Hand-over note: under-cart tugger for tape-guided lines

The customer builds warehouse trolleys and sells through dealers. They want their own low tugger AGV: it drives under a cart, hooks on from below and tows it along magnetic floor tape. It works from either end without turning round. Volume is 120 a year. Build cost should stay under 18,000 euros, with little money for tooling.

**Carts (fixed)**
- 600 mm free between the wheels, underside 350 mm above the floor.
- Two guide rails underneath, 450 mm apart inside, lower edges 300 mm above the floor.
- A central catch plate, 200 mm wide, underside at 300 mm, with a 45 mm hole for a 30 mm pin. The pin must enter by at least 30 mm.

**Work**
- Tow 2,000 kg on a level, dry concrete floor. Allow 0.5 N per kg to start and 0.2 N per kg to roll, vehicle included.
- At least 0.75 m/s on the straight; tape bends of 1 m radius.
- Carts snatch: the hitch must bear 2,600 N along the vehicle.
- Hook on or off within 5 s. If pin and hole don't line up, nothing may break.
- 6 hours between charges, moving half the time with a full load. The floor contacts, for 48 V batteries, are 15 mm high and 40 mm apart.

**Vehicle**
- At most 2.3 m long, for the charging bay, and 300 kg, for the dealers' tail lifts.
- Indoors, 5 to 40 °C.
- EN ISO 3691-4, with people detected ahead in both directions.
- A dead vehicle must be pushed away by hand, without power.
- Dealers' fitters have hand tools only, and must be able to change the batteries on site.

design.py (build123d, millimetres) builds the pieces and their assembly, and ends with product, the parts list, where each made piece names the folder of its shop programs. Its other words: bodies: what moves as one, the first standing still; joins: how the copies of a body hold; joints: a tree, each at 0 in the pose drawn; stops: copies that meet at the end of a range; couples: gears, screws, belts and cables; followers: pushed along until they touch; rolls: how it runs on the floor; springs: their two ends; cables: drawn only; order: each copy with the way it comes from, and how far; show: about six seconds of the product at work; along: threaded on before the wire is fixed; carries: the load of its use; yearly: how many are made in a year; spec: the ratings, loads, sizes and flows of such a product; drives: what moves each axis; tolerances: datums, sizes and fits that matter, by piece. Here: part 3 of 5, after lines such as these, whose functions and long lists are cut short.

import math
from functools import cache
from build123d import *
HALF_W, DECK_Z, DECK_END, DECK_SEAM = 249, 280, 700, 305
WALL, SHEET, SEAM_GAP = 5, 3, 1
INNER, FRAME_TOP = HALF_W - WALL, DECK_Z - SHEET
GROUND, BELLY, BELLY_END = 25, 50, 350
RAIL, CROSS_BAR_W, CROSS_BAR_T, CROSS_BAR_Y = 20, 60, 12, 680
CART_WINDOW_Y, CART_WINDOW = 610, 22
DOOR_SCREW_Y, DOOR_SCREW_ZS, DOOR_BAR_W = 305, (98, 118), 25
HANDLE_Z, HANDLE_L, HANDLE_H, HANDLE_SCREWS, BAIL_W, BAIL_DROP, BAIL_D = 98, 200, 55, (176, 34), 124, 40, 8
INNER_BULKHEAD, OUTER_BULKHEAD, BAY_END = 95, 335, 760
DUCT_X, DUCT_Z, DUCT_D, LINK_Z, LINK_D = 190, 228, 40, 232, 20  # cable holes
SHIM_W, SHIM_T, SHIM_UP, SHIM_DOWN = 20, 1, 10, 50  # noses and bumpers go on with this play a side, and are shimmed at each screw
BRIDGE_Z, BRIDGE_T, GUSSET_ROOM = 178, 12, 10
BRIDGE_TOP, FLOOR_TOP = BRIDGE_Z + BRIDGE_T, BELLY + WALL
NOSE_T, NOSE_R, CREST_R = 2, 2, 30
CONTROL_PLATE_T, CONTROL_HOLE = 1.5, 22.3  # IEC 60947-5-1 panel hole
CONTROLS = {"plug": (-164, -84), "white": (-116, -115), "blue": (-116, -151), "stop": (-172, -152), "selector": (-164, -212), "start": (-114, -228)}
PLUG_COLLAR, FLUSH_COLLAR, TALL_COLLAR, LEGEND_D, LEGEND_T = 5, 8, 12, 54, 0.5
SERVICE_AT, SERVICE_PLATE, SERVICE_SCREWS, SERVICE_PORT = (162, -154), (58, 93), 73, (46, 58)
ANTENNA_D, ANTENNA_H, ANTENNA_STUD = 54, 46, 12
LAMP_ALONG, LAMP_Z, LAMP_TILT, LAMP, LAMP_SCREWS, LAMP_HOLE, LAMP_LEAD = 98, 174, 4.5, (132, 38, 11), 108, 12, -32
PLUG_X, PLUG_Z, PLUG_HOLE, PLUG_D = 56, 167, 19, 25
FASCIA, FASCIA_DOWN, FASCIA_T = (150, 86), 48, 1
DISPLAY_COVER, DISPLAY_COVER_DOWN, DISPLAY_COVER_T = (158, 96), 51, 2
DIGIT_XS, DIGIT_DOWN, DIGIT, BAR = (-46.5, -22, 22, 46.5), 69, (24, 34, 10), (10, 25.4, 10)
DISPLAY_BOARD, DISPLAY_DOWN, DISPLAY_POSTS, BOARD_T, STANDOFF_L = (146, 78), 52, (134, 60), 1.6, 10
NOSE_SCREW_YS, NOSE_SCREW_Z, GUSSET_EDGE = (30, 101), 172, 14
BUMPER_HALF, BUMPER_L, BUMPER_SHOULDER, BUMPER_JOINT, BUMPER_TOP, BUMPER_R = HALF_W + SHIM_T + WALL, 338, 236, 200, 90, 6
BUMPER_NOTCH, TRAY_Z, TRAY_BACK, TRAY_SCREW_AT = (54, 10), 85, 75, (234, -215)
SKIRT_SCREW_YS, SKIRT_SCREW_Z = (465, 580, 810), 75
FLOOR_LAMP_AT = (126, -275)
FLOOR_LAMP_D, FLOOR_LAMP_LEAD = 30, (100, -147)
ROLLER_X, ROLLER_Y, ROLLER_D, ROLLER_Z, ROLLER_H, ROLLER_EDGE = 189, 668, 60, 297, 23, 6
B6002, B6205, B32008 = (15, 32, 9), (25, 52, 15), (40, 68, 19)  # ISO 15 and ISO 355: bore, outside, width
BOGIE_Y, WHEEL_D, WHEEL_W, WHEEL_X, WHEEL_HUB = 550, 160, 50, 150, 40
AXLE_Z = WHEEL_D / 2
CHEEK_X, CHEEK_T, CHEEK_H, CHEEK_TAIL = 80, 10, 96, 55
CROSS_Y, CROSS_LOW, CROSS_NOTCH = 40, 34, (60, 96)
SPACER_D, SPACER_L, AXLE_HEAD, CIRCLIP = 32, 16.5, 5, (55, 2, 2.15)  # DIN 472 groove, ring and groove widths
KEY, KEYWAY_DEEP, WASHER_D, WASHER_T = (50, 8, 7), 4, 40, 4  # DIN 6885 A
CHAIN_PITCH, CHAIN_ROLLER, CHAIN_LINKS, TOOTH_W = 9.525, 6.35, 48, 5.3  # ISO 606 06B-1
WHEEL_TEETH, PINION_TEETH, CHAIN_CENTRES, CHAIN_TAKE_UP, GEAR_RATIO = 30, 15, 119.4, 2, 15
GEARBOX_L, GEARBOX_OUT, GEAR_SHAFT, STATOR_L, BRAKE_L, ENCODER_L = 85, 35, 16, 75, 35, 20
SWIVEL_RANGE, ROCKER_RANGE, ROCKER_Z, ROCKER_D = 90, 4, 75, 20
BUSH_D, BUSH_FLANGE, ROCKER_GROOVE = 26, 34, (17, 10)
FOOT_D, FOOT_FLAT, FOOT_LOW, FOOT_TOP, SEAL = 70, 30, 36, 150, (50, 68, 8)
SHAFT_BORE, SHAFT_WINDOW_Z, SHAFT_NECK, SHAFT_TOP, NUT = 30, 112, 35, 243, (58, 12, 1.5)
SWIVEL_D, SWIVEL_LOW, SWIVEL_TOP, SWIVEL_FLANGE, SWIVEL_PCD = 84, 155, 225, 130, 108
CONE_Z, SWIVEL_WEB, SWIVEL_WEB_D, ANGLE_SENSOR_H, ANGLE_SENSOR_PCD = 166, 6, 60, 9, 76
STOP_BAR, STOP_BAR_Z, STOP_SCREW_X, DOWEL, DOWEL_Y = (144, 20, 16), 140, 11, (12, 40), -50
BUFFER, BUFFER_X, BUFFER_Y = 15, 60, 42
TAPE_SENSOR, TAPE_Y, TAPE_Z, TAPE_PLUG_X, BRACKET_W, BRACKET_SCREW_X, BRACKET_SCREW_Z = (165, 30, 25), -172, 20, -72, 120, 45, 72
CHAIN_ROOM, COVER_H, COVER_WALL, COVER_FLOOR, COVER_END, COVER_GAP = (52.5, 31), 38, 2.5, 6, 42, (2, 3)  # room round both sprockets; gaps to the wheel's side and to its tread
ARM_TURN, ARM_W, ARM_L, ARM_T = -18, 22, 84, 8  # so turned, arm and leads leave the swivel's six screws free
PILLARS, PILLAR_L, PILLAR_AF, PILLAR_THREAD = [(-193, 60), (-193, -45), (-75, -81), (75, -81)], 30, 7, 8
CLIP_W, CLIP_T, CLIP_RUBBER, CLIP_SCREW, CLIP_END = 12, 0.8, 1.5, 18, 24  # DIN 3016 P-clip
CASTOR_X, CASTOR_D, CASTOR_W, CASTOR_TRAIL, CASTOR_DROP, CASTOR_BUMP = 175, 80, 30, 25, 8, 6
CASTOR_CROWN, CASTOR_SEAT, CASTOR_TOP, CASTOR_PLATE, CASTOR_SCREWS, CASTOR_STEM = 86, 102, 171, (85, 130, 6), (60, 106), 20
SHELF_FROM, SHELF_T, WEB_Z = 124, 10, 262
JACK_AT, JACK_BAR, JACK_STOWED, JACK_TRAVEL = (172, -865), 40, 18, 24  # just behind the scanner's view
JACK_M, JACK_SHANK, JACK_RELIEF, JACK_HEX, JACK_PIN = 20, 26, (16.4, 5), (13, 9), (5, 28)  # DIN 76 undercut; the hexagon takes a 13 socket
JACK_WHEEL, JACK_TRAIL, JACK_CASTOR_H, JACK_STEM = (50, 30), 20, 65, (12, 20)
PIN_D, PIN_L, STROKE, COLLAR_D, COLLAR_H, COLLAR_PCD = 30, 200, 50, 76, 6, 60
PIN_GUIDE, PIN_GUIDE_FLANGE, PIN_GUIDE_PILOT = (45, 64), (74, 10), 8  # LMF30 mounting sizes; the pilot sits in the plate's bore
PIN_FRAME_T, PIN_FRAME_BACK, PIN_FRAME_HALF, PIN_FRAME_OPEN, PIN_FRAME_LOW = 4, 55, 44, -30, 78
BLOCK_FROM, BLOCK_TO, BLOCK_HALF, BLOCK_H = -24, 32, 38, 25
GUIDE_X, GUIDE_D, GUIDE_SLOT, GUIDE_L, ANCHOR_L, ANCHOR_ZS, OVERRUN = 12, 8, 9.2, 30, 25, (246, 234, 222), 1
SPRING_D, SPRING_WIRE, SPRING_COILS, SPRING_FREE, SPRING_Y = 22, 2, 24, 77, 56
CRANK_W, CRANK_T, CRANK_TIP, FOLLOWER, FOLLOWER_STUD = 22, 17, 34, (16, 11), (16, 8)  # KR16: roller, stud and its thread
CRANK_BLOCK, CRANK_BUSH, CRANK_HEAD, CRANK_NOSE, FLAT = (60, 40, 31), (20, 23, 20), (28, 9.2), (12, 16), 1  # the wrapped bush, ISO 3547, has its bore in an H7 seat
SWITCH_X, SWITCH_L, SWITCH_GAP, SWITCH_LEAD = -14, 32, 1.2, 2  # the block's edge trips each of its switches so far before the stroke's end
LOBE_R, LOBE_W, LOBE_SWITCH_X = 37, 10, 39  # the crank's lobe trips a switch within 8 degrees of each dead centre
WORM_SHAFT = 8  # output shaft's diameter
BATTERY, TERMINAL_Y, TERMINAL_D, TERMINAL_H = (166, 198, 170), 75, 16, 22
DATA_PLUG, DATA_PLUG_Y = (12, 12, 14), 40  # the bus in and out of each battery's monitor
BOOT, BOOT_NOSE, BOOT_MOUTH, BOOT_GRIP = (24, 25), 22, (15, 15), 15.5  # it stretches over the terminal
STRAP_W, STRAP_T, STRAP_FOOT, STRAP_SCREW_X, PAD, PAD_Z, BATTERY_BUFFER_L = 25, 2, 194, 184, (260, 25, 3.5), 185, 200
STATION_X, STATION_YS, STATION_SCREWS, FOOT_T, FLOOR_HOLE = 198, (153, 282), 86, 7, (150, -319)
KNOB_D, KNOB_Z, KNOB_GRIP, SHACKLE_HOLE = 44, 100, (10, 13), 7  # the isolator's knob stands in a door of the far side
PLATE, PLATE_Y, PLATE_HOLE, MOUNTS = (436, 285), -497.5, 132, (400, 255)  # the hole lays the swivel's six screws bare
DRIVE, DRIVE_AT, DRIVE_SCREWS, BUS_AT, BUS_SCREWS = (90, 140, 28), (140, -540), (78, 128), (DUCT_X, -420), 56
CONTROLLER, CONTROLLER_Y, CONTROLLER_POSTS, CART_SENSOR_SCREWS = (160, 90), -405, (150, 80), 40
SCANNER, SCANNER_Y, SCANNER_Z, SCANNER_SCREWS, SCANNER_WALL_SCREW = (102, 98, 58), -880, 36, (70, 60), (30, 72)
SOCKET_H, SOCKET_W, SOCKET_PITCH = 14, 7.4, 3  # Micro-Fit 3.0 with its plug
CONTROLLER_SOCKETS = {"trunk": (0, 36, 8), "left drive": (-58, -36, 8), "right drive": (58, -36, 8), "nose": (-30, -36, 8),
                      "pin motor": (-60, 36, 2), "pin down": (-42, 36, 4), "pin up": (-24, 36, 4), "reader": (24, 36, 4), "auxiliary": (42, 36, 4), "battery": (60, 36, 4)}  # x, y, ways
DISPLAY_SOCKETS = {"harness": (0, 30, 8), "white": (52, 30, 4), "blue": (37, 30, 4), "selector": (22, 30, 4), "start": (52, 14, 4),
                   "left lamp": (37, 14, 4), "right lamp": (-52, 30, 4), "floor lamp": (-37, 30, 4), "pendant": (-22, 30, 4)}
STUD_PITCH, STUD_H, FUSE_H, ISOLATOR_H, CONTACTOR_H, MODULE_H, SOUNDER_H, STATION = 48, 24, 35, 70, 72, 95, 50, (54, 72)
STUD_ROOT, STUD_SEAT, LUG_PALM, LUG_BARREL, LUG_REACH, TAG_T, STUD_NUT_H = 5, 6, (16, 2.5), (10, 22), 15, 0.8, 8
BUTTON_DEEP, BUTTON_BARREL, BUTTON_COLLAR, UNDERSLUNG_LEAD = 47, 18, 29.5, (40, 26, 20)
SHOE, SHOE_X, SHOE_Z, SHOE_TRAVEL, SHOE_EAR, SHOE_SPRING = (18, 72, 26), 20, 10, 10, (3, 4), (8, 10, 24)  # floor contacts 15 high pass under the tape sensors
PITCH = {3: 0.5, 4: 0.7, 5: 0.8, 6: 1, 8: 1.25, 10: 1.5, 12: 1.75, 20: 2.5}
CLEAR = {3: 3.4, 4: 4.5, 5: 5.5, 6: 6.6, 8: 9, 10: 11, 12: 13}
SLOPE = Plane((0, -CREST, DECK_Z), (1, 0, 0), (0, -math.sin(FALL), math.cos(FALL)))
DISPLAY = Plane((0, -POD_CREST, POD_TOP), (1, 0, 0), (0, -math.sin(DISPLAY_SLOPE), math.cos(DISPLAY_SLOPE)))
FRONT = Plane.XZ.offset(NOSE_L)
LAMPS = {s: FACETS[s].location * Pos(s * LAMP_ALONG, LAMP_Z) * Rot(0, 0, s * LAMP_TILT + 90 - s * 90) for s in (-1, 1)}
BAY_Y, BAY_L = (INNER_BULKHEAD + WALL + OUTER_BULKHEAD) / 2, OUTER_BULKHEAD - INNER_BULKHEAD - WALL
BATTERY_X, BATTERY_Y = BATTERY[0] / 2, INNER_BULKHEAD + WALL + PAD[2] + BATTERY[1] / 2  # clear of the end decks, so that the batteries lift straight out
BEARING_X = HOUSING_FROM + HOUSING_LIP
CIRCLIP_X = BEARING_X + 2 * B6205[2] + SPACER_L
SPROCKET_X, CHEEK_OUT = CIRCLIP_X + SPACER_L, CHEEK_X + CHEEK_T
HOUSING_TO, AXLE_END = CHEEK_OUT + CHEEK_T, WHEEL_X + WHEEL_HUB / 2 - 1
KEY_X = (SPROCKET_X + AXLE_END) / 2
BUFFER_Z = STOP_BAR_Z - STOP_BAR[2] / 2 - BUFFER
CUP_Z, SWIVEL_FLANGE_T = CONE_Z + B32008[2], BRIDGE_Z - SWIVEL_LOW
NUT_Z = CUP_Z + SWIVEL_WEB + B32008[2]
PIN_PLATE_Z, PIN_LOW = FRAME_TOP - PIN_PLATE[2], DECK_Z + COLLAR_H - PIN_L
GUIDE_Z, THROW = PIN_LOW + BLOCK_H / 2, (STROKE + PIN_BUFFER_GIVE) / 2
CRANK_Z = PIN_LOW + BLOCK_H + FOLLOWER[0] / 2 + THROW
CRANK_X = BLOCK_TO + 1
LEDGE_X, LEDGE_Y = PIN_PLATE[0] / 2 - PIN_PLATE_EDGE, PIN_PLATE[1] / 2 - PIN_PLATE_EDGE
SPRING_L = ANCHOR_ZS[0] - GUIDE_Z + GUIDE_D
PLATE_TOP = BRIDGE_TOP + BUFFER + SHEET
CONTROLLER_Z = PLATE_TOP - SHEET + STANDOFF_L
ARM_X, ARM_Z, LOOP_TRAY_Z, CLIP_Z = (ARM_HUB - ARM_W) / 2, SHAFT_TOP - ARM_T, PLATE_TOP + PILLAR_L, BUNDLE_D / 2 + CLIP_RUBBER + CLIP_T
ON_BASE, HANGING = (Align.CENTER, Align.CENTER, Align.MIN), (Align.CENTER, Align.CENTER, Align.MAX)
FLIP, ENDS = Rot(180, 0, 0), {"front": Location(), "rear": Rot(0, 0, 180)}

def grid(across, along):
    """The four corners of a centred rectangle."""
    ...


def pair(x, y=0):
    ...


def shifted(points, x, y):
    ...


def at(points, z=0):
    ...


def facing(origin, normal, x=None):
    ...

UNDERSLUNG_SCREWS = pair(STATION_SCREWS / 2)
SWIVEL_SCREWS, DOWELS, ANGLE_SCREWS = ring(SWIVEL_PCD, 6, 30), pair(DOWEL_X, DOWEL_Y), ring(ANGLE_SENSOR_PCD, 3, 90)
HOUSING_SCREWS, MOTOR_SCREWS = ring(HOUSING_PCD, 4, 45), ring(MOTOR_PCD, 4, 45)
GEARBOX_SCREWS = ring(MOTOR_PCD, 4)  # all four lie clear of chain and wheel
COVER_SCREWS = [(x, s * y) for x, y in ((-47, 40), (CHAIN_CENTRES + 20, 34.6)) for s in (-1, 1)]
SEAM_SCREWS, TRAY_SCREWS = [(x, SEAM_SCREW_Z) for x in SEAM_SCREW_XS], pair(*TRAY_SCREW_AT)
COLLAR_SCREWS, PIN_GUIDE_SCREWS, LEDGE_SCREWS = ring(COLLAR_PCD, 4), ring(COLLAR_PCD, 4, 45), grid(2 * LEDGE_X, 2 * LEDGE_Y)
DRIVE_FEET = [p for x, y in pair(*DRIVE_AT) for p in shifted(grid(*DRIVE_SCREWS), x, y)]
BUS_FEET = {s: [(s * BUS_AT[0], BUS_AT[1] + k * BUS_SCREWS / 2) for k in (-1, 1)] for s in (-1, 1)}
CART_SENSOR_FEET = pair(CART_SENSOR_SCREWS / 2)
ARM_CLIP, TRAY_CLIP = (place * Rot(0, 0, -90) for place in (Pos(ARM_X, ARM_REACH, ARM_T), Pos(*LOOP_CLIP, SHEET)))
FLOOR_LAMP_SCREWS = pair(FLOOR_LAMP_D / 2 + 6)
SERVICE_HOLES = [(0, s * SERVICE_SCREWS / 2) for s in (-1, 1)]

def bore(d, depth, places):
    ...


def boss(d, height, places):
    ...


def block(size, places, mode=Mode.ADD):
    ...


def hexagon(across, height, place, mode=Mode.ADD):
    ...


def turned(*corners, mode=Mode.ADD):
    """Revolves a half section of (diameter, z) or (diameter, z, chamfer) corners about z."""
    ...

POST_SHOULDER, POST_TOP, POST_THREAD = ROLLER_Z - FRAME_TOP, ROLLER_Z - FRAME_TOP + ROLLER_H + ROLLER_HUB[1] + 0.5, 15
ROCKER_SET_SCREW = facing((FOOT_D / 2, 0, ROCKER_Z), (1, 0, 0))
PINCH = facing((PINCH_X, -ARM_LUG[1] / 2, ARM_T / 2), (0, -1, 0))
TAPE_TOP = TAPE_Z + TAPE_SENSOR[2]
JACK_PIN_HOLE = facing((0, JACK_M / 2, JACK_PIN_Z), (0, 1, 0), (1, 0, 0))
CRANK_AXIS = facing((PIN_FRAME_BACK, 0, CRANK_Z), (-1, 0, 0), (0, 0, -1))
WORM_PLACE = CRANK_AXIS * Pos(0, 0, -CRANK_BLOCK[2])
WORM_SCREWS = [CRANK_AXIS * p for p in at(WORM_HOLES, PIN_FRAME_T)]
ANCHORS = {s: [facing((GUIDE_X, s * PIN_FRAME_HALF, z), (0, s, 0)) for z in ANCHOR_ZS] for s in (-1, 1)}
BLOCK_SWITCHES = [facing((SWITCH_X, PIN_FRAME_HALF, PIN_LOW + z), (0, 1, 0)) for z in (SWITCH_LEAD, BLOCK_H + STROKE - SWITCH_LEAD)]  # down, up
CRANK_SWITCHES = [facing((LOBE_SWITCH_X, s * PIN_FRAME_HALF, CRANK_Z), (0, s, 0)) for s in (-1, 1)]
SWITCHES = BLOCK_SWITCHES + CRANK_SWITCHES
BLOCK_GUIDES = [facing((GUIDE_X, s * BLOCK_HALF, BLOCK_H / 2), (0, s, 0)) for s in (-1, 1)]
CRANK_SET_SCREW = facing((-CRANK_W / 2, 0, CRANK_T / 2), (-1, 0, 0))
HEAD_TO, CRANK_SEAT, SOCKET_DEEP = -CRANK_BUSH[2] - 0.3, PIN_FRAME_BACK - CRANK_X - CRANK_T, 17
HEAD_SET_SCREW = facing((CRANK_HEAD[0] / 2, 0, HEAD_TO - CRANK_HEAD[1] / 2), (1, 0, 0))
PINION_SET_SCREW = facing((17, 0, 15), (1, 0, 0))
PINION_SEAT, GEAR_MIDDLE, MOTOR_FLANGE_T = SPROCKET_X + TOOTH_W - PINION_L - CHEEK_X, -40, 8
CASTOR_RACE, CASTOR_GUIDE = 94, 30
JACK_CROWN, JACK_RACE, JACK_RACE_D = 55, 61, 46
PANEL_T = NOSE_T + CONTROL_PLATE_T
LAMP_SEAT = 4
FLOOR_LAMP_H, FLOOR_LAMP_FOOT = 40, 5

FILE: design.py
def make_antenna():
    with BuildPart() as antenna:
        turned((0, -18), (ANTENNA_STUD, -18, 1), (ANTENNA_STUD, 0), (ANTENNA_D, 0), (ANTENNA_D, ANTENNA_H), (0, ANTENNA_H))
        fillet(antenna.faces().sort_by(Axis.Z)[-1].edges(), ANTENNA_D / 2 - 2)
    return antenna.part


@cache
def make_handle():
    stand = SHEET + BAIL_D / 2 + 1
    with BuildPart() as handle:
        with BuildSketch():
            RectangleRounded(HANDLE_L, HANDLE_H, 6)
        extrude(amount=SHEET)
        with BuildLine(Plane.XY.offset(stand)) as bail:
            FilletPolyline((-BAIL_W / 2, 8), (-BAIL_W / 2, 8 - BAIL_DROP), (BAIL_W / 2, 8 - BAIL_DROP), (BAIL_W / 2, 8), radius=20)
        with BuildSketch(Plane((-BAIL_W / 2, 8, stand), (1, 0, 0), (0, -1, 0))):
            Circle(BAIL_D / 2)
        sweep(path=bail.line)
        block((BAIL_D + 8, 14, stand + BAIL_D / 2 + 1), at(pair(BAIL_W / 2, 10)))
        bore(CLEAR[5], SHEET, at(grid(*HANDLE_SCREWS), SHEET))
    return handle.part


@cache
def make_slab(size):
    """LED digits, the charge bar and foam strips."""
    with BuildPart() as slab:
        Box(*size, align=ON_BASE)
    return slab.part


@cache
def make_segments():
    with BuildPart() as segments:
        with BuildSketch(Plane.XY.offset(DIGIT[2])):
            RectangleRounded(16, 26, 2)
            with Locations((0, 5.5), (0, -5.5)):
                Rectangle(8, 7, mode=Mode.SUBTRACT)
        extrude(amount=0.3)
    return segments.part


@cache
def make_board_socket(ways):
    with BuildPart() as socket:
        Box(ways / 2 * SOCKET_PITCH + 3.6, SOCKET_W, SOCKET_H, align=ON_BASE)
        block((3.4, 1.4, SOCKET_H / 2), [Pos(0, SOCKET_W / 2 + 0.7, SOCKET_H / 2)])  # the latch keys the plug
    return socket.part


# ---- Bought: power and sensors, each with its plugs
def footed(size, base, holes, m, foot=FOOT_T):
    """A case on a flat foot with screw holes."""
    with BuildSketch() as outline:
        RectangleRounded(*base, 3)
    extrude(outline.sketch, foot)
    with BuildSketch() as outline:
        RectangleRounded(*size[:2], 4)
    extrude(outline.sketch, size[2])
    bore(CLEAR[m], foot, at(holes, foot))


STATION_BASE, STATION_HOLES = (STATION[0], STATION_SCREWS + 14), [(0, s * STATION_SCREWS / 2) for s in (-1, 1)]
STUDS, COIL_PLUG, PLUG_H = [(0, s * STUD_PITCH / 2) for s in (-1, 1)], (18, 0), 8
MODULE_PLUGS = [(-12, -14), (12, -14), (0, 16)]
SAFETY_ROWS = [("front brake", "front angle", "front scanner"), (None, "front trunk", "front stop"), ("Contactor-2", "rear trunk", "rear stop"), ("Contactor-1", "rear brake", "rear scanner"), ("supply", "rear angle", None)]
SAFETY_PLUGS = {way: (16 * (column - 1), 14 * (row - 2)) for row, ways in enumerate(SAFETY_ROWS) for column, way in enumerate(ways) if way}


def switchgear(height):
    footed((*STATION, height), STATION_BASE, STATION_HOLES, 5)
    bore(8, STUD_ROOT, at(STUDS, height))
    for place in at(STUDS, height - STUD_ROOT):
        hexagon(13, -STUD_SEAT, place, Mode.SUBTRACT)


@cache
def make_terminal_stud():
    """Its head is moulded into the case."""
    with BuildPart() as stud:
        turned((0, -STUD_ROOT), (8, -STUD_ROOT), (8, STUD_H, 0.8), (0, STUD_H))
        hexagon(13, -STUD_SEAT, Plane.XY.offset(-STUD_ROOT))
        hexagon(13, STUD_SEAT, Plane.XY)
    return stud.part


def make_fuse_holder():
    with BuildPart() as holder:
        switchgear(FUSE_H)
        block((20, STUD_PITCH - 18, 9), [Pos(0, 0, FUSE_H)])
    return holder.part


def make_isolator():
    (grip_w, grip_h), out = KNOB_GRIP, HALF_W - STATION_X
    with BuildPart() as isolator:
        switchgear(ISOLATOR_H)
        boss(KNOB_D, out, [facing((0, 0, KNOB_Z - FLOOR_TOP), (-1, 0, 0))])
        block((grip_h, grip_w, KNOB_D - 4), [Pos(-out - grip_h / 2, 0, KNOB_Z - FLOOR_TOP - KNOB_D / 2 + 2)])
        bore(SHACKLE_HOLE, grip_w, [facing((-out - grip_h / 2, grip_w / 2, KNOB_Z - FLOOR_TOP), (0, 1, 0))])
    return isolator.part


@cache
def make_cable_lug():
    """The barrel stands upright on +y, with its cable's end in it."""
    with BuildPart() as lug:
        with BuildSketch():
            Circle(LUG_PALM[0] / 2)
            Rectangle(LUG_BARREL[0] - 2, LUG_REACH, align=(Align.CENTER, Align.MIN))
        extrude(amount=LUG_PALM[1])
        boss(*LUG_BARREL, [Pos(0, LUG_REACH)])
        bore(CLEAR[8], LUG_PALM[1], [Pos(0, 0, LUG_PALM[1])])
    return lug.part


RESISTOR, RESISTOR_X = (10, 48, 10), -20


def make_precharge_resistor():
    with BuildPart() as resistor:
        block(RESISTOR, [Pos(RESISTOR_X, 0)])
        boss(LUG_PALM[0], TAG_T, at(STUDS))
        block((-RESISTOR_X, 6, TAG_T), at(shifted(STUDS, RESISTOR_X / 2, 0)))
        bore(CLEAR[8], TAG_T, at(STUDS, TAG_T))
    return resistor.part


@cache
def make_contactor():
    with BuildPart() as contactor:
        switchgear(CONTACTOR_H)
        block((8, 14, PLUG_H), [Pos(*COIL_PLUG, CONTACTOR_H)])
    return contactor.part


BRANCH_BAR, BRANCH_FUSE, BRANCH_FUSES = (54, 20, 2), (16, 20, 22), pair(19)


def make_branch_fuses():
    with BuildPart() as fuses:
        Box(*BRANCH_BAR, align=ON_BASE)
        block(BRANCH_FUSE, at(BRANCH_FUSES))
        bore(8.4, BRANCH_BAR[2], [Pos(0, 0, BRANCH_BAR[2])])
    return fuses.part


def make_module(height, plugs, fins=0):
    with BuildPart() as module:
        footed((*STATION, height), STATION_BASE, STATION_HOLES, 5)
        block((11, 10, PLUG_H), at(plugs, height))
        if fins:
            block((12, 4, height - FOOT_T), [Pos(x, y, FOOT_T) for k in range(fins) for x, y in pair(STATION[0] / 2, 8 * k - 4 * (fins - 1))], Mode.SUBTRACT)
    return module.part


@cache
def make_battery():
    with BuildPart() as battery:
        with BuildSketch():
            RectangleRounded(*BATTERY[:2], 6)
        extrude(amount=BATTERY[2])
        chamfer(battery.faces().sort_by(Axis.Z)[-1].edges(), 2)
        boss(TERMINAL_D, TERMINAL_H, [Pos(0, s * TERMINAL_Y, BATTERY[2]) for s in (-1, 1)])
        block(DATA_PLUG, [Pos(0, s * DATA_PLUG_Y, BATTERY[2]) for s in (-1, 1)])
    return battery.part


@cache
def make_terminal_boot():
    """Its mouth opens toward +x."""
    d, height = BOOT
    with BuildPart() as boot:
        turned((0, 0), (d, 0), (d, height, 2), (0, height))
        block((BOOT_NOSE, BOOT_MOUTH[0] + 4, BOOT_MOUTH[1] + 2), [Pos(BOOT_NOSE / 2, 0)])
        block((BOOT_NOSE, *BOOT_MOUTH), [Pos(BOOT_NOSE / 2, 0)], Mode.SUBTRACT)
        bore(BOOT_GRIP, TERMINAL_H, [Pos(0, 0, TERMINAL_H)])
    return boot.part


DRIVE_CASE_L, END_PLUG_L, END_PLUG_Z, TAIL_PLUG = DRIVE[1] - 24, 40, 16, (18, 12, 20)
END_PLUGS = {"tape": (-26, 15), "encoder": (-8, 15), "motor": (11, 18), "speed": (28, 10)}  # x and diameter of the round plugs on its front end
TAIL_PLUGS = {"signal": -22, "power": 0, "brake": 22}


@cache
def make_servo_drive():
    with BuildPart() as drive:
        footed((DRIVE[0], DRIVE_CASE_L, DRIVE[2]), DRIVE[:2], grid(*DRIVE_SCREWS), 4, SHEET)
        block(TAIL_PLUG, [Pos(x, (DRIVE_CASE_L + TAIL_PLUG[1]) / 2, END_PLUG_Z - TAIL_PLUG[2] / 2) for x in TAIL_PLUGS.values()])
        for x, d in END_PLUGS.values():
            boss(d, END_PLUG_L, [facing((x, -DRIVE_CASE_L / 2, END_PLUG_Z), (0, -1, 0))])
    return drive.part


BUS, BUS_OUTLET_Y = (44, 40, 36), 10


@cache
def make_bus_block():
    with BuildPart() as bus:
        footed(BUS, (BUS[0], BUS_SCREWS + 14), [(0, s * BUS_SCREWS / 2) for s in (-1, 1)], 4, SHEET)
    return bus.part


CART_SENSOR = (26, 20, 10)


def make_cart_sensor():
    """It hangs under the deck, with its eye in the window."""
    with BuildPart() as sensor:
        footed(CART_SENSOR, (CART_SENSOR_SCREWS + 12, CART_SENSOR[1]), CART_SENSOR_FEET, 4, SHEET)
        bore(6, 1.2, [p * FLIP for p in at(CART_SENSOR_FEET)])
        boss(CART_WINDOW - 4, 1, [FLIP])
    return sensor.part


@cache
def make_tape_sensor():
    with BuildPart() as sensor:
        with BuildSketch():
            RectangleRounded(*TAPE_SENSOR[:2], 4)
        extrude(amount=TAPE_SENSOR[2])
        boss(12, 2 * PLUG_H, [Pos(TAPE_PLUG_X, 0, TAPE_SENSOR[2])])
        bore(4, 10, at(pair(BRACKET_SCREW_X), TAPE_SENSOR[2]))
    return sensor.part


SCANNER_PLUG, SCANNER_HEAD_H = (0, SCANNER[1] / 2 + 10, SCANNER[2]), 52


@cache
def make_scanner_base():
    with BuildPart() as base:
        with BuildSketch():
            RectangleRounded(*SCANNER[:2], 16)
        extrude(amount=SCANNER[2])
        block((30, 22, 30), [Pos(0, SCANNER_PLUG[1], SCANNER[2] - 30)])
        bore(5, 10, at(grid(*SCANNER_SCREWS), 10))
    return base.part

@cache
def make_scanner_head():
    with BuildPart() as head:
        turned((0, 0), (64, 0), (84, SCANNER_HEAD_H - 12), (88, SCANNER_HEAD_H - 12), (88, SCANNER_HEAD_H, 4), (0, SCANNER_HEAD_H))
    return head.part


UNDERSLUNG_H, UNDERSLUNG_FOOT = 24, 6


def underslung_case():
    footed((2 * UNDERSLUNG_LEAD[0] - 8, 90, UNDERSLUNG_H), (STATION_SCREWS + 14, 90), UNDERSLUNG_SCREWS, 4, UNDERSLUNG_FOOT)
    block((12, 20, UNDERSLUNG_H), [Pos(UNDERSLUNG_LEAD[0] - 6, UNDERSLUNG_LEAD[1])])


def make_tag_reader():
    with BuildPart() as case:
        underslung_case()
    return case.part


SHOE_BACK = BELLY - SHOE_Z - SHOE[2]  # below the battery floor
POCKET_FLOOR = SHOE_BACK - SHOE_TRAVEL


def make_collector_case():
    with BuildPart() as case:
        underslung_case()
        for longer, deep in ((0, UNDERSLUNG_H), (2 * SHOE_EAR[0], SHOE_TRAVEL + SHOE_EAR[1])):
            block((SHOE[0] + 0.4, SHOE[1] + longer + 0.4, deep), at(pair(SHOE_X), POCKET_FLOOR), Mode.SUBTRACT)
    return case.part


@cache
def make_collector_shoe():
    with BuildPart() as shoe:
        Box(*SHOE, align=ON_BASE)
        chamfer(shoe.edges().filter_by(Axis.X).group_by(Axis.Z)[-1], SHOE_TRAVEL)
        block((SHOE[0], SHOE[1] + 2 * SHOE_EAR[0], SHOE_EAR[1]), [Pos()])
        bore(SHOE_SPRING[1] + 1, SHOE_SPRING[2] - SHOE_TRAVEL, [FLIP])
    return shoe.part


# ---- Where each copy stands, on which body, and when it goes in
UP, DOWN, RIGHT, LEFT, AHEAD, BACK = (0, 0, 1), (0, 0, -1), (1, 0, 0), (-1, 0, 0), (0, -1, 0), (0, 1, 0)
PLACES, BODIES, JOINS, JOINTS, STOPS, COUPLES, DRIVES, SPRINGS, WHEELS = {}, {"frame": []}, [], [], [], [], [], [], []


def listed(vector):
    return [round(v, 4) + 0 for v in vector]


class Bench:
    """A group that is built aside, in its own coordinates."""

    def __init__(self, name, place=Location(), body="frame"):
        self.name, self.place, self.body, self.steps = name, place, body, []

    def point(self, *xyz):
        return listed((self.place * Pos(*xyz)).position)

    def way(self, direction):
        return listed(Vector(self.point(*direction)) - self.place.position)

    def copy(self, piece, place, body=None):
        PLACES.setdefault(piece, []).append(self.place * place)
        name = f"{piece}-{len(PLACES[piece])}"
        BODIES.setdefault(body or self.body, []).append(name)
        return name

    def put(self, names, way, travel):
        self.steps.append({"put": list(names), "from": self.way(way), "travel": travel})
        return names

    def fit(self, piece, places, way=UP, travel=300, body=None, join=None, to=()):
        """Copies of a piece that go in side by side; each is joined to all that are named in to."""
        names = self.put([self.copy(piece, p, body) for p in places], way, travel)
        JOINS.extend([name, other, join] for name in names for other in to)
        return names

    def unit(self, parts, place, way=UP, travel=300):
        """The parts of one bought unit, each with its body."""
        return self.put([self.copy(piece, place, body) for piece, body in parts.items()], way, travel)

    def drive(self, piece, places, travel=40, body=None, join=None, to=(), back=False):
        """Fasteners, each along its own axis."""
        ways = {}
        for p in places:
            ways.setdefault(tuple(listed(p.z_axis.direction * (-1 if back else 1))), []).append(p)
        return [name for way, alike in ways.items() for name in self.fit(piece, alike, way, travel, body, join, to)]

    def take(self, group, way, travel=300, then=None):
        """then: a second way and travel, further out."""
        self.steps.append({"group": group.name, "steps": group.steps})
        if then:
            self.steps.append({"put": ["@" + group.name], "path": [listed(Vector(self.way(w)) * t) for w, t in ((way, travel), then)]})
        else:
            self.put(["@" + group.name], way, travel)

    def joint(self, name, on, point, axis, kind="hinge", **more):
        JOINTS.append({"name": name, "type": kind, "on": on, "moves": name, "at": self.point(*point), "axis": self.way(axis), **more})
        return name


def both_ends(place):
    return [end * place for end in ENDS.values()]


SIDES, SKIRT = both_ends(Plane.YZ.offset(INNER).location), Plane.YZ.offset(BUMPER_HALF - WALL).location
BULKHEADS = [end * Plane.XZ.offset(y).location for y in (INNER_BULKHEAD, OUTER_BULKHEAD) for end in ENDS.values()]
FLOORS = both_ends(Pos(0, -BAY_Y, BELLY))


def build_frame(main):
    """MIG welded from inside and below in a fixture, then straightened and coated."""
    weld = dict(join="weld", travel=520)
    rails, bars = both_ends(Pos(INNER - RAIL / 2, 0, FRAME_TOP - RAIL / 2)), [facing((INNER, s * DOOR_SCREW_Y, FLOOR_TOP), RIGHT, BACK) for s in (-1, 1)]
    sides = []
    for end, side, rail, way in zip(ENDS.values(), SIDES, rails, (LEFT, RIGHT)):
        wall = Bench(f"side {len(sides) + 1}")
        plate = wall.fit("Side plate", [side])
        edge = wall.fit("Rail", [rail], way, to=plate, **weld)
        wall.fit("Door bar", [end * bar for bar in bars], way, to=plate, **weld)
        sides.append((wall, plate, edge))
    (first, right, _), (second, left, _) = sides
    main.steps += first.steps
    walls = main.fit("Bulkhead", BULKHEADS, LEFT, to=right, **weld)
    across = list(walls)
    for k, end in enumerate(ENDS.values()):
        across += main.fit("Battery floor", [FLOORS[k]], DOWN, to=right + walls[k::2], **weld)
        bridge = main.fit("Bridge", [end * Pos(0, -BOGIE_Y, BRIDGE_Z)], LEFT, to=right + [walls[2 + k]], **weld)
        end_wall = main.fit("End wall", [end * Plane.XZ.offset(BAY_END).location], DOWN, to=right + bridge, **weld)
        across += bridge + end_wall
        across += main.fit("Cross bar", [end * Pos(0, -CROSS_BAR_Y, FRAME_TOP)], UP, to=right, **weld)
        main.fit("Pin ledge", [end * p * Rot(0, 0, 180) for p in at(pair(LEDGE_X, -LEDGE_Y), PIN_PLATE_Z)], UP, to=[walls[k]], **weld)
        main.fit("Jack arm", [end * Pos(*JACK_AT, BRIDGE_TOP)], UP, to=bridge + end_wall, **weld)
    shelves = main.fit("Castor shelf", both_ends(Pos(CASTOR_X, 0, CASTOR_TOP)), DOWN, to=walls[:2], **weld)
    main.take(second, LEFT, 100)
    for place, (_, _, edge) in zip(both_ends(Pos(SHELF_FROM, 0, WEB_Z)), sides):
        main.fit("Tow web", [place], UP, to=edge + walls[:2], **weld)
    JOINS.extend([[name, left[0], "weld"] for name in across] + [[shelves[0], right[0], "weld"], [shelves[1], left[0], "weld"]])
    for k, wall in enumerate(BULKHEADS):
        piece, seat = ("Battery pad", Pos(0, PAD_Z, WALL)) if k < 2 else ("Battery buffer", Pos(0, PAD_Z) * FLIP)
        main.drive(piece, [wall * seat], 20, join="glue", to=[walls[k]])
    main.drive("Duct grommet", [wall * p for wall in BULKHEADS for p in at(pair(DUCT_X, DUCT_Z))], 20)
    main.drive("Small grommet", [BULKHEADS[0] * Pos(BATTERY_X, LINK_Z), BULKHEADS[1] * Pos(-BATTERY_X, LINK_Z), *both_ends(Pos(*FLOOR_HOLE, BELLY))], 20)


def build_drive(bogie, axle, name):
    """One wheel with its axle, chain and gear motor."""
    side = Bench(name, bogie.place * axle, bogie.body)
    side.steps = bogie.steps
    wheel = side.joint(f"{name} wheel", bogie.body, (0, 0, WHEEL_X), UP)
    pinion = side.joint(f"{name} pinion", bogie.body, (CHAIN_CENTRES, 0, SPROCKET_X), UP)
    rotor = side.joint(f"{name} rotor", bogie.body, (CHAIN_CENTRES, 0, 0), UP)
    hub = Bench(f"{name} hub", side.place, bogie.body)
    housing = hub.fit("Wheel housing", [Pos()])
    spindle = Bench(f"{name} axle", side.place, bogie.body)
    shaft, = spindle.fit("Wheel axle", [Pos()], body=wheel)
    for z in (BEARING_X, BEARING_X + B6205[2] + SPACER_L):
        _, inner = spindle.unit({"Wheel bearing outer ring": None, "Wheel bearing inner ring": wheel}, Pos(0, 0, z), UP, 150)
        JOINS.append([inner, shaft, "press"])
        if z == BEARING_X:
            spindle.fit("Axle spacer", [Pos(0, 0, z + B6205[2])], UP, 150, wheel)
    hub.take(spindle, UP, 80)
    hub.fit("Circlip", [Pos(0, 0, CIRCLIP_X)], UP, 100, join="snap", to=housing)
    side.take(hub, UP, 80)
    side.drive("Button screw M6x20", at(HOUSING_SCREWS, HOUSING_TO))
    gear_motor = Bench(f"{name} gear motor", side.place * Pos(CHAIN_CENTRES, 0, CHEEK_X), bogie.body)
    _, output, sun = gear_motor.unit({"Gearbox case": None, "Gearbox output": pinion, "Gearbox input": rotor}, Pos())
    stator, armature, *_ = gear_motor.unit({"Motor stator": None, "Motor rotor": rotor, "Motor brake": None, "Motor encoder": None}, Pos(0, 0, -GEARBOX_L), DOWN, 60)
    gear_motor.drive("Cap screw M5x16", [p * FLIP for p in at(MOTOR_SCREWS, -GEARBOX_L - MOTOR_FLANGE_T)])
    side.take(gear_motor, DOWN, GEARBOX_OUT + 2, then=(AHEAD, 240))
    seat = Pos(CHAIN_CENTRES, 0, SPROCKET_X + TOOTH_W) * FLIP
    small, = side.fit("Pinion", [seat], UP, 60, pinion)
    side.drive("Set screw M5x8", [seat * PINION_SET_SCREW * Pos(0, 0, 1)], 30, pinion)
    side.fit("Axle spacer", [Pos(0, 0, CIRCLIP_X)], UP, 100, wheel)
    side.fit("Key", [facing((B6205[0] / 2 - KEYWAY_DEEP, 0, KEY_X), RIGHT, UP)], RIGHT, 20, wheel)
    big, = side.fit("Wheel sprocket", [Pos(0, 0, SPROCKET_X)], UP, 80, wheel)
    chain = side.copy("Chain", Pos(0, 0, SPROCKET_X + TOOTH_W / 2))
    side.steps.append({"put": [chain], "in_place": "opened"})
    side.drive("Gearbox bolt", at(shifted(GEARBOX_SCREWS, CHAIN_CENTRES, 0), CHEEK_OUT))  # tightened once the gear motor has drawn the chain taut
    side.fit("Chain cover", [Pos(0, 0, CHEEK_OUT)], UP, 80)
    side.drive("Cap screw M5x12", at(COVER_SCREWS, CHEEK_OUT + COVER_FLOOR))
    _, tyre = side.unit({"Wheel centre": wheel, "Tyre": wheel}, Pos(0, 0, WHEEL_X), UP, 80)
    side.fit("Wheel washer", [Pos(0, 0, AXLE_END + 1)], UP, 30, wheel)
    side.drive("Button screw M10x20", [Pos(0, 0, AXLE_END + 1 + WASHER_T)], body=wheel)
    COUPLES.append({"follows": pinion, "drive": wheel, "ratio": WHEEL_TEETH / PINION_TEETH, "between": [small, big], "belt": chain})
    COUPLES.append({"follows": rotor, "drive": pinion, "ratio": GEAR_RATIO, "between": [sun, output], "unit": True})
    DRIVES.append({"joint": wheel, "by": [stator, armature], "rated": 32, "peak": 96, "speed": 600, "brake": True})  # 1.27 N m at 3000 rpm through 30:1
    WHEELS.append([wheel, tyre])


def build_bogie(main, name, end):
    """Each bogie rocks on its pin, so that its two wheels share their load on an uneven floor and when the body heels."""
    place = end * Pos(0, -BOGIE_Y)
    pivot = Bench(f"{name} pivot", place)
    swivel = pivot.joint(f"{name} swivel", "frame", (0, 0, CUP_Z), UP, range=[-SWIVEL_RANGE, SWIVEL_RANGE])
    rocker = pivot.joint(f"{name} rocker", swivel, (0, 0, ROCKER_Z), BACK, range=[-ROCKER_RANGE, ROCKER_RANGE])
    housing = pivot.fit("Swivel housing", [Pos()])
    dowels = pivot.fit("Stop dowel", at(DOWELS, BRIDGE_Z - 1 - DOWEL[1]), DOWN, 60, join="press", to=housing)
    for seat, way in ((Pos(0, 0, CUP_Z) * FLIP, DOWN), (Pos(0, 0, CUP_Z + SWIVEL_WEB), UP)):
        cup, _ = pivot.unit({"Swivel bearing cup": None, "Swivel bearing cone": swivel}, seat, way, 80)
        JOINS.append([cup, housing[0], "press"])
    pivot.fit("Swivel seal", [Pos(0, 0, SWIVEL_LOW + 1)], DOWN, 40, join="press", to=housing)
    shaft = pivot.fit("Swivel shaft", [Pos()], DOWN, 130, swivel)
    pivot.fit("Shaft nut", [Pos(0, 0, NUT_Z)], UP, 50, swivel)
    _, magnet = pivot.unit({"Angle sensor case": None, "Angle sensor ring": swivel}, Pos(0, 0, SWIVEL_TOP), UP, 40)
    JOINS.append([magnet, shaft[0], "glue"])  # retaining compound
    pivot.drive("Cap screw M3x10", at(ANGLE_SCREWS, SWIVEL_TOP + 4))
    pivot.fit("Cable liner", [Pos(0, 0, SHAFT_TOP) * FLIP], UP, 130, swivel, "press", shaft)
    middle = FOOT_FLAT + STOP_BAR[1] / 2
    bar, = pivot.fit("Stop bar", [Pos(0, middle, STOP_BAR_Z)], BACK, 80, swivel)
    pivot.drive("Cap screw M6x30", [facing((x, FOOT_FLAT + STOP_BAR[1], z), BACK) for x, z in pair(STOP_SCREW_X, STOP_BAR_Z)], body=swivel)
    buffers = pivot.drive("Rocker buffer", [p * FLIP for p in at(pair(BUFFER_X, BUFFER_Y), BUFFER_Z + BUFFER)], body=swivel)

    bogie = Bench(f"{name} bogie", place, rocker)
    axles = {hand: turn * facing((0, 0, AXLE_Z), RIGHT, AHEAD) for hand, turn in zip(("right", "left"), ENDS.values())}
    plates = bogie.fit("Cross plate", both_ends(Plane.XZ.offset(CROSS_Y).location))
    for axle, way in zip(axles.values(), (RIGHT, LEFT)):
        bogie.fit("Cheek", [axle * Pos(0, 0, CHEEK_X)], way, 50, join="weld", to=plates)
    for plate, seat in zip(plates, both_ends(facing((0, -CROSS_Y, ROCKER_Z), AHEAD))):
        bogie.drive("Rocker bush", [seat], 25, join="press", to=[plate], back=True)
    bogie.take(pivot, UP, 100)
    bogie.fit("Rocker pin", [facing((0, 0, ROCKER_Z), BACK)], BACK, 120, swivel)
    bogie.drive("Set screw M8x25", [ROCKER_SET_SCREW * Pos(0, 0, 25 + (ROCKER_GROOVE[0] - FOOT_D) / 2)], body=swivel)
    for turn, way in zip(ENDS.values(), (AHEAD, BACK)):  # a sensor on each side of the axle: the leading one steers
        bogie.fit("Tape bracket", [turn], way, 150)
        bogie.drive("Cap screw M6x12", [turn * facing((x, -CROSS_Y - CHEEK_T - SHEET, z), AHEAD) for x, z in pair(BRACKET_SCREW_X, BRACKET_SCREW_Z)])
        bogie.fit("Tape sensor", [turn * Pos(0, TAPE_Y, TAPE_Z)], DOWN, 60)
        bogie.drive("Cap screw M4x10", [turn * p for p in at(pair(BRACKET_SCREW_X, TAPE_Y), TAPE_TOP + SHEET)])
    for hand, axle in axles.items():
        build_drive(bogie, axle, f"{name} {hand}")
    STOPS.extend({"joint": swivel, "at": sign * SWIVEL_RANGE, "between": [bar, dowel]} for sign, dowel in zip((1, -1), dowels))
    STOPS.extend({"joint": rocker, "at": sign * ROCKER_RANGE, "between": [plates[1], buffer]} for sign, buffer in zip((1, -1), buffers))
    main.take(bogie, DOWN)
    main.drive("Cap screw M10x25", [place * p for p in at(SWIVEL_SCREWS, BRIDGE_TOP)])


def build_castor(main, hand, x):
    castor = Bench(hand, Pos(x, 0))
    castor.steps = main.steps
    lift = castor.joint(f"{hand} castor lift", "frame", (0, 0, CASTOR_SEAT), UP, "slide", range=[-CASTOR_DROP, CASTOR_BUMP])  # it drops into the floor's dips
    swivel = castor.joint(f"{hand} castor swivel", lift, (0, 0, CASTOR_RACE), UP)
    wheel = castor.joint(f"{hand} castor wheel", swivel, (0, CASTOR_TRAIL, CASTOR_D / 2), RIGHT)
    plate, plunger, fork, spring, tyre = castor.put([
        castor.copy("Castor plate", Pos()), castor.copy("Castor plunger", Pos(), lift), castor.copy("Castor fork", Pos(), swivel),
        castor.copy("Castor spring", Pos(0, 0, CASTOR_SEAT)), castor.copy("Castor wheel", facing((0, CASTOR_TRAIL, CASTOR_D / 2), RIGHT), wheel)], DOWN, 220)
    castor.drive("Cap screw M8x16", [p * FLIP for p in at(grid(*CASTOR_SCREWS), CASTOR_TOP - CASTOR_PLATE[2])])
    STOPS.extend({"joint": lift, "at": end, "between": [plunger, plate]} for end in (-CASTOR_DROP, CASTOR_BUMP))
    SPRINGS.append({"copy": spring, "from": [lift, castor.point(0, 0, CASTOR_SEAT)], "to": ["frame", castor.point(0, 0, CASTOR_TOP - CASTOR_PLATE[2])]})
    WHEELS.append([wheel, tyre])


def build_jack(main, name, end, arm):
    jack = Bench(name, end * Pos(*JACK_AT))
    jack.steps = main.steps
    turns, axle = 360 * JACK_TRAVEL / PITCH[JACK_M], (0, JACK_TRAIL, JACK_STOWED + JACK_WHEEL[0] / 2)
    screw, = jack.fit("Jack screw", [Pos()], DOWN, 100, f"{name} jack")
    lift = jack.joint(f"{name} jack", "frame", (0, 0, BRIDGE_TOP - JACK_BAR / 2), DOWN, "screw", pitch=PITCH[JACK_M], range=[0, turns], holds_by=[screw, arm])
    swivel = jack.joint(f"{name} jack swivel", lift, (0, 0, JACK_STOWED + JACK_RACE), UP)
    wheel = jack.joint(f"{name} jack wheel", swivel, axle, RIGHT)
    pin, = jack.fit("Jack pin", [JACK_PIN_HOLE * Pos(0, 0, (JACK_PIN[1] - JACK_M) / 2)], AHEAD, 40, lift, "press", [screw])
    jack.put([jack.copy("Jack castor stem", Pos(0, 0, JACK_STOWED), lift), jack.copy("Jack castor fork", Pos(0, 0, JACK_STOWED), swivel), jack.copy("Jack castor wheel", facing(axle, RIGHT), wheel)], DOWN, 40)
    STOPS.extend({"joint": lift, "at": angle, "between": [piece, arm]} for angle, piece in ((0, screw), (turns, pin)))


SWITCH_SEATS = [hole * Pos(0, 0, target + SWITCH_GAP - PIN_FRAME_HALF) for holes, target in ((BLOCK_SWITCHES, BLOCK_HALF), (CRANK_SWITCHES, LOBE_R)) for hole in holes]


def build_pin_unit(main):
    unit = Bench("pin unit")
    pin = unit.joint("pin", "frame", (0, 0, PIN_PLATE_Z), UP, "slide", range=[-OVERRUN, STROKE])
    crank = unit.joint("crank", "frame", (CRANK_X, 0, CRANK_Z), RIGHT)
    roller = unit.joint("crank roller", crank, (CRANK_X, 0, CRANK_Z - THROW), RIGHT)
    plate = unit.fit("Pin plate", [Pos(0, 0, PIN_PLATE_Z)])
    frame, = unit.fit("Pin frame", [Pos()], DOWN, 50, join="weld", to=plate)
    bearing, = unit.fit("Pin guide", [Pos(0, 0, PIN_PLATE_Z)], DOWN, 200)
    unit.drive("Cap screw M6x12", [p * FLIP for p in at(PIN_GUIDE_SCREWS, PIN_PLATE_Z - PIN_GUIDE_FLANGE[1] + 6)])
    winder = Bench("crank drive")
    housing = winder.fit("Crank block", [CRANK_AXIS * FLIP])
    winder.fit("Crank bush", [CRANK_AXIS * FLIP], LEFT, 30, join="press", to=housing)
    winder.fit("Crank shaft", [CRANK_AXIS], RIGHT, 60, crank)
    case, _, _, shaft = winder.unit({"Worm gearbox": None, "Worm motor": None, "Worm tags": None, "Worm shaft": crank}, WORM_PLACE, RIGHT, 30)
    winder.drive("Set screw M5x10", [CRANK_AXIS * HEAD_SET_SCREW * Pos(0, 0, 10 - FLAT + (WORM_SHAFT - CRANK_HEAD[0]) / 2)], 25, crank)
    unit.take(winder, RIGHT, 50)
    unit.drive("Countersunk screw M4x40", WORM_SCREWS, 45)
    hub = CRANK_AXIS * Pos(0, 0, CRANK_SEAT)
    unit.fit("Crank", [hub], LEFT, 100, crank)
    unit.drive("Set screw M5x6", [hub * CRANK_SET_SCREW], 15, crank)
    unit.unit({"Follower stud": crank, "Follower roller": roller}, hub * Pos(THROW, 0, CRANK_T), LEFT, 100)
    foot = Pos(0, 0, PIN_LOW)
    unit.fit("Pin block", [foot], DOWN, 60, pin)
    buffer, = unit.fit("Pin buffer", [foot * Pos(0, 0, BLOCK_H)], LEFT, 60, pin)
    unit.fit("Tow pin", [foot], UP, 220, pin, join="press", to=[buffer])
    unit.drive("Wheel washer", [foot * FLIP], body=pin)
    unit.drive("Button screw M10x20", [foot * FLIP * Pos(0, 0, WASHER_T)], body=pin)
    guides = unit.drive("Guide screw", [foot * p for p in BLOCK_GUIDES], body=pin)
    unit.drive("Anchor screw", [ANCHORS[s][0] for s in (-1, 1)])
    unit.drive("Anchor nut", [ANCHORS[s][0] * Pos(0, 0, -PIN_FRAME_T) * FLIP for s in (-1, 1)], 8)
    for side, way in ((-1, AHEAD), (1, BACK)):
        low = (GUIDE_X, side * SPRING_Y, GUIDE_Z - GUIDE_D / 2)
        spring, = unit.fit("Pin spring", [Pos(*low)], LEFT if side > 0 else RIGHT, 80)
        SPRINGS.append({"copy": spring, "from": [pin, list(low)], "to": ["frame", [*low[:2], low[2] + SPRING_L]]})
    unit.drive("Proximity switch", SWITCH_SEATS)
    unit.drive("Switch nut", SWITCHES)
    STOPS.extend({"joint": pin, "at": end, "between": between} for end, between in ((-OVERRUN, [guides[0], frame]), (STROKE, [buffer, bearing])))
    DRIVES.append({"joint": crank, "by": [case, shaft], "rated": 3.5, "peak": 7, "speed": 50, "brake": True})
    main.take(unit, UP)
    main.drive("Countersunk screw M8x25", at(LEDGE_SCREWS, FRAME_TOP))


def station(side, end, far):
    return Pos(side * STATION_X, end * STATION_YS[far], FLOOR_TOP)


POWER_SIDE, SIGNAL_SIDE = -1, 1
STATIONS = {"Fuse holder": station(POWER_SIDE, -1, 1), "Isolator": station(POWER_SIDE, -1, 0), "Contactor-1": station(POWER_SIDE, 1, 0), "Contactor-2": station(POWER_SIDE, 1, 1),
            "Sounder": station(SIGNAL_SIDE, -1, 1), "Safety controller": station(SIGNAL_SIDE, -1, 0), "Converter": station(SIGNAL_SIDE, 1, 0), "Radio": station(SIGNAL_SIDE, 1, 1)}
SEATS = {piece: STATIONS[piece] * Pos(0, 0, height + STUD_SEAT) for piece, height in (("Fuse holder", FUSE_H), ("Isolator", ISOLATOR_H), ("Contactor-1", CONTACTOR_H), ("Contactor-2", CONTACTOR_H))}
UNDER_FLOOR, BRANCH_SEAT = Pos(0, -BAY_Y, BELLY) * FLIP, SEATS["Contactor-1"] * Pos(*STUDS[0])
UNDER_LUG = {("Contactor-1", 0): BRANCH_BAR[2], ("Contactor-2", 0): TAG_T, ("Contactor-2", 1): TAG_T}
LUGS = {(piece, k): seat * Pos(*STUDS[k], UNDER_LUG.get((piece, k), 0)) * Rot(0, 0, 180 - 180 * k) for piece, seat in SEATS.items() for k in (0, 1)}


def build_collector(main):
    """Each shoe is sprung down; a floor contact lifts it by half its travel."""
    collector = Bench("collector", ENDS["rear"] * UNDER_FLOOR)
    case, parts = collector.copy("Collector case", Pos()), []
    for pole, (x, _) in zip(("plus", "minus"), pair(SHOE_X)):
        slide = collector.joint(f"{pole} shoe", "frame", (x, 0, SHOE_BACK), DOWN, "slide", range=[0, SHOE_TRAVEL])
        shoe, spring = collector.copy("Collector shoe", Pos(x, 0, SHOE_BACK), slide), collector.copy("Collector spring", Pos(x, 0, POCKET_FLOOR))
        STOPS.extend({"joint": slide, "at": end, "between": [shoe, case]} for end in (0, SHOE_TRAVEL))
        SPRINGS.append({"copy": spring, "from": ["frame", collector.point(x, 0, POCKET_FLOOR)], "to": [slide, collector.point(x, 0, POCKET_FLOOR + SHOE_SPRING[2])]})
        parts += [shoe, spring]
    main.put([case, *parts], DOWN, 60)


def build_switchgear(main):
    main.fit("Tag reader", [UNDER_FLOOR], DOWN, 60)
    build_collector(main)
    main.drive("Cap screw M4x10", [end * UNDER_FLOOR * p for end in ENDS.values() for p in at(UNDERSLUNG_SCREWS, UNDERSLUNG_FOOT)])
    for piece, place in STATIONS.items():
        kind, studs = piece.split("-")[0], [SEATS[piece] * p for p in at(STUDS, -STUD_SEAT)] if piece in SEATS else []
        parts = [main.copy(kind, place), *(main.copy(f"{kind} stud", stud) for stud in studs)]
        main.steps.append({"put": parts, "path": [[0, 0, 40], [-place.position.X / 2, 0, 0], [0, 0, 220]]})
    main.drive("Cap screw M5x12", [place * p for place in STATIONS.values() for p in at(STATION_HOLES, FOOT_T)])
    main.drive("Branch fuses", [BRANCH_SEAT])
    main.drive("Precharge resistor", [SEATS["Contactor-2"]])
    main.drive("Cable lug", LUGS.values())
    main.drive("Stud nut", [lug * Pos(0, 0, LUG_PALM[1]) for lug in LUGS.values()])


def build_board(bench, piece, place, sockets, way):
    board = Bench(f"{bench.name} board", bench.place * place)
    bare = board.fit(piece, [Pos()])
    for ways in sorted({n for _, _, n in sockets.values()}):
        board.fit(f"Board socket {ways}-way", [Pos(x, y, BOARD_T) for x, y, n in sockets.values() if n == ways], UP, 30, join="solder", to=bare)
    if piece == "Display board":
        row = DISPLAY_DOWN - DIGIT_DOWN
        for x in DIGIT_XS:
            JOINS.append([board.unit({"Digit": None, "Digit segments": None}, Pos(x, row) * FLIP, DOWN, 30)[0], bare[0], "solder"])
        board.fit("Charge bar", [Pos(0, row) * FLIP], DOWN, 30, join="solder", to=bare)
    bench.take(board, way, 60)


def build_electrics(main, name, end):
    tray, power_side = Bench(f"{name} electrics", end), POWER_SIDE if name == "front" else -POWER_SIDE
    plate = tray.fit("Electrical plate", [Pos(0, PLATE_Y, PLATE_TOP - SHEET)])
    feet = DRIVE_FEET + BUS_FEET[power_side]
    posts, pillars = shifted(grid(*CONTROLLER_POSTS), 0, CONTROLLER_Y), shifted(PILLARS, 0, -BOGIE_Y)
    tray.drive("Clinch nut", [p * FLIP for p in at(feet + pillars, PLATE_TOP - SHEET)], join="press", to=plate)
    tray.drive("Standoff", at(posts, PLATE_TOP - SHEET), join="press", to=plate, back=True)
    tray.drive("Pillar", at(pillars, PLATE_TOP))
    tray.fit("Servo drive", at(pair(*DRIVE_AT), PLATE_TOP), UP, 60)
    tray.fit("Bus block", [Pos(power_side * BUS_AT[0], BUS_AT[1], PLATE_TOP)], UP, 60)
    tray.drive("Cap screw M4x10", at(feet, PLATE_TOP + SHEET))
    build_board(tray, "Controller board", Pos(0, CONTROLLER_Y, CONTROLLER_Z), CONTROLLER_SOCKETS, UP)
    tray.drive("Cap screw M3x6", at(posts, CONTROLLER_Z + BOARD_T))
    mounts = shifted(grid(*MOUNTS), 0, PLATE_Y)
    main.drive("Rubber mount", [end * p for p in at(mounts, BRIDGE_TOP)])
    main.take(tray, UP, 120)
    main.drive("Mount nut", [end * p for p in at(mounts, PLATE_TOP)])


def clip_on(bench, place):
    bench.unit({"Clip band": None, "Clip rubber": None}, place, UP, 30)
    bench.drive("Button screw M5x8", [place * Pos(CLIP_SCREW, 0, 2 * CLIP_T)])


def build_cable_loop(main, name, end, shaft):
    arm = Bench(name, end * Pos(0, -BOGIE_Y, ARM_Z) * Rot(0, 0, ARM_TURN), f"{name} swivel")
    arm.steps = main.steps
    arm.fit("Cable arm", [Pos()], UP, 60, join="clamp", to=[shaft])
    arm.drive("Cap screw M4x16", [PINCH], 20)
    clip_on(arm, ARM_CLIP)
    tray = Bench(f"{name} loop tray", end * Pos(0, -BOGIE_Y, LOOP_TRAY_Z))
    plate = tray.fit("Loop tray", [Pos()])
    tray.drive("Clip nut", [TRAY_CLIP * Pos(CLIP_SCREW, 0, -SHEET) * FLIP], join="press", to=plate)
    clip_on(tray, TRAY_CLIP)
    main.take(tray, tray.way(AHEAD), 360)
    main.drive("Countersunk screw M4x10", [tray.place * p for p in at(PILLARS, SHEET)])


def build_scanner(main, name, end):
    front = Bench(name, end)
    front.steps = main.steps
    front.fit("Scanner bracket", [Pos(0, SCANNER_Y, SCANNER_Z)], AHEAD, 150)
    front.drive("Cap screw M5x8", [facing((x, -BAY_END - WALL - SHEET, z), AHEAD) for x, z in pair(*SCANNER_WALL_SCREW)])
    front.put([front.copy("Scanner base", Pos(0, SCANNER_Y, SCANNER_Z)), front.copy("Scanner head", Pos(0, SCANNER_Y, SCANNER_Z + SCANNER[2]))], UP, 260)
    front.drive("Cap screw M5x10", [p * FLIP for p in at(shifted(grid(*SCANNER_SCREWS), 0, SCANNER_Y), SCANNER_Z - SHEET)])


def screw_on_shims(bench, screws):
    """Screws through the sides, each with a shim that is pushed up behind the outer plate."""
    bench.fit("Shim", [screw * Pos(0, 0, -WALL - SHIM_T) for screw in screws], DOWN, 200)
    bench.drive("Countersunk screw M5x12", screws)


def build_bumper(main, name, end):
    bumper = Bench(f"{name} bumper", end * Pos(0, -DECK_END))
    band = bumper.fit("Bumper band", [Pos()])
    skirts = bumper.fit("Right skirt", [Pos(0, DECK_END) * SKIRT], RIGHT, 50, join="weld", to=band)
    skirts += bumper.fit("Left skirt", [Pos(0, DECK_END) * ENDS["rear"] * SKIRT], LEFT, 50, join="weld", to=band)
    tray = bumper.fit("Bumper tray", [Pos(0, 0, TRAY_Z)], UP, 80, join="weld", to=band + skirts)
    bumper.fit("Tray bush", [Pos(*FLOOR_LAMP_LEAD, TRAY_Z)], UP, 20, join="snap", to=tray)
    bumper.fit("Floor lamp", [Pos(*FLOOR_LAMP_AT, TRAY_Z)], DOWN, 80)
    bumper.drive("Cap screw M3x8", [p * FLIP for p in at(shifted(FLOOR_LAMP_SCREWS, *FLOOR_LAMP_AT), TRAY_Z - FLOOR_LAMP_FOOT)])
    bumper.drive("Button screw M5x8", at(TRAY_SCREWS, TRAY_Z + SHEET))
    main.take(bumper, bumper.way(AHEAD), 520)
    screw_on_shims(main, [end * facing((s * BUMPER_HALF, -y, SKIRT_SCREW_Z), (s, 0, 0), (0, s, 0)) for s in (-1, 1) for y in SKIRT_SCREW_YS])


PANEL = SLOPE.location * Pos(0, 0, CONTROL_PLATE_T)
SERVICE = SLOPE.location * Pos(*SERVICE_AT)
DISPLAY_SEAT = DISPLAY.location * Pos(0, -DISPLAY_DOWN, -STANDOFF_L) * Rot(0, 180, 0)
OPERATORS = {"plug": ["Pendant socket"], "white": ["White button collar", "White button cap"], "blue": ["Blue button collar", "Blue button cap"],
             "stop": ["Stop button collar", "Stop button head"], "selector": ["Selector collar", "Selector knob"], "start": ["Start button collar", "Start button head"]}

def build_nose(main, name, end):
    nose, out, display_out = Bench(f"{name} nose", end * Pos(0, -DECK_END)), tuple(SLOPE.z_dir), tuple(DISPLAY.z_dir)
    hood = nose.fit("Hood", [Pos()])
    pod = nose.fit("Pod", [Pos()], AHEAD, 300, join="weld", to=hood)
    nose.fit("Nose gusset", [Plane.YZ.offset(x).location for x in (INNER - SHIM_T - WALL, SHIM_T - INNER)], DOWN, 150, join="weld", to=hood)
    lamp_screws = [lamp * p for lamp in LAMPS.values() for p in at(pair(LAMP_SCREWS / 2))]
    service_screws, posts = [SERVICE * p for p in at(SERVICE_HOLES)], at(grid(*DISPLAY_POSTS))
    nose.drive("Clinch nut", [p * Pos(0, 0, -NOSE_T) * FLIP for p in lamp_screws + service_screws], 15, join="press", to=hood)
    nose.drive("Standoff", [DISPLAY_SEAT * p * Pos(0, 0, -STANDOFF_L) for p in posts], 20, join="press", to=pod, back=True)
    build_board(nose, "Display board", DISPLAY_SEAT, DISPLAY_SOCKETS, tuple(-DISPLAY.z_dir))
    nose.drive("Cap screw M3x6", [DISPLAY_SEAT * p * Pos(0, 0, BOARD_T) for p in posts], 15)
    fascia = nose.fit("Fascia", [DISPLAY.location * Pos(0, -FASCIA_DOWN)], display_out, 40, join="glue", to=pod)
    nose.fit("Display cover", [DISPLAY.location * Pos(0, -DISPLAY_COVER_DOWN, FASCIA_T)], display_out, 40, join="glue", to=fascia)
    nose.drive("Hole plug", [FRONT.location * p for p in at(pair(PLUG_X, PLUG_Z))], 20, join="snap", to=pod)
    nose.drive("Marker lamp", LAMPS.values())
    nose.drive("Button screw M4x10", [p * Pos(0, 0, LAMP_SEAT) for p in lamp_screws])
    nose.fit("Control plate", [SLOPE.location], out, 40)
    nose.fit("Stop legend", [PANEL * Pos(*CONTROLS["stop"])], out, 40)
    for control, parts in OPERATORS.items():
        seat = PANEL * Pos(*CONTROLS[control])
        nose.unit(dict.fromkeys(parts), seat * Pos(0, 0, LEGEND_T * (control == "stop")), out, 70)
        if control == "plug":
            nose.drive("Plug nut", [seat * Pos(0, 0, -PANEL_T) * FLIP], 30)
        else:
            nose.fit("Contact block", [seat], tuple(-SLOPE.z_dir), 80)
    if name == "front":
        nose.fit("Service plate", [SERVICE], out, 40)
    else:
        nose.fit("Antenna plate", [SERVICE], out, 40)
        nose.fit("Antenna", [SERVICE * Pos(0, 0, SHEET)], out, 60)
        nose.drive("Antenna nut", [SERVICE * FLIP])
    nose.drive("Countersunk screw M4x10", [p * Pos(0, 0, SHEET) for p in service_screws])
    main.take(nose, UP, 160)
    screw_on_shims(main, [end * facing((s * HALF_W, -DECK_END - y, NOSE_SCREW_Z), (s, 0, 0), (0, s, 0)) for s in (-1, 1) for y in NOSE_SCREW_YS])


def build_rollers(main):
    for k, (x, y) in enumerate(grid(2 * ROLLER_X, 2 * ROLLER_Y), 1):
        post, = main.drive("Roller post", [Pos(x, y, FRAME_TOP)])
        roller = Bench(f"guide roller {k} set", Pos(x, y, ROLLER_Z))
        body = roller.joint(f"guide roller {k}", "frame", (0, 0, 0), UP)
        tread = roller.fit("Guide roller", [Pos()], body=body)
        for z in (B6002[2], 0):
            outer, inner = roller.unit({"Roller bearing outer ring": body, "Roller bearing inner ring": None}, Pos(0, 0, z), DOWN, 40)
            JOINS.extend([[outer, tread[0], "press"], [inner, post, "press"]])
        main.take(roller, UP, 50)
        main.drive("Button screw M10x12", [Pos(x, y, FRAME_TOP + POST_TOP)])


def terminal(side, end, outer):
    """The foot of a battery's terminal, with x the way that its leads go."""
    turn = 90 + 90 * side if outer else 180 if side == POWER_SIDE else -90 * end
    return Pos(side * BATTERY_X, end * (BATTERY_Y + (TERMINAL_Y if outer else -TERMINAL_Y)), FLOOR_TOP + BATTERY[2]) * Rot(0, 0, turn)


CART_SENSOR_SEAT = Pos(0, CART_WINDOW_Y, FRAME_TOP) * FLIP
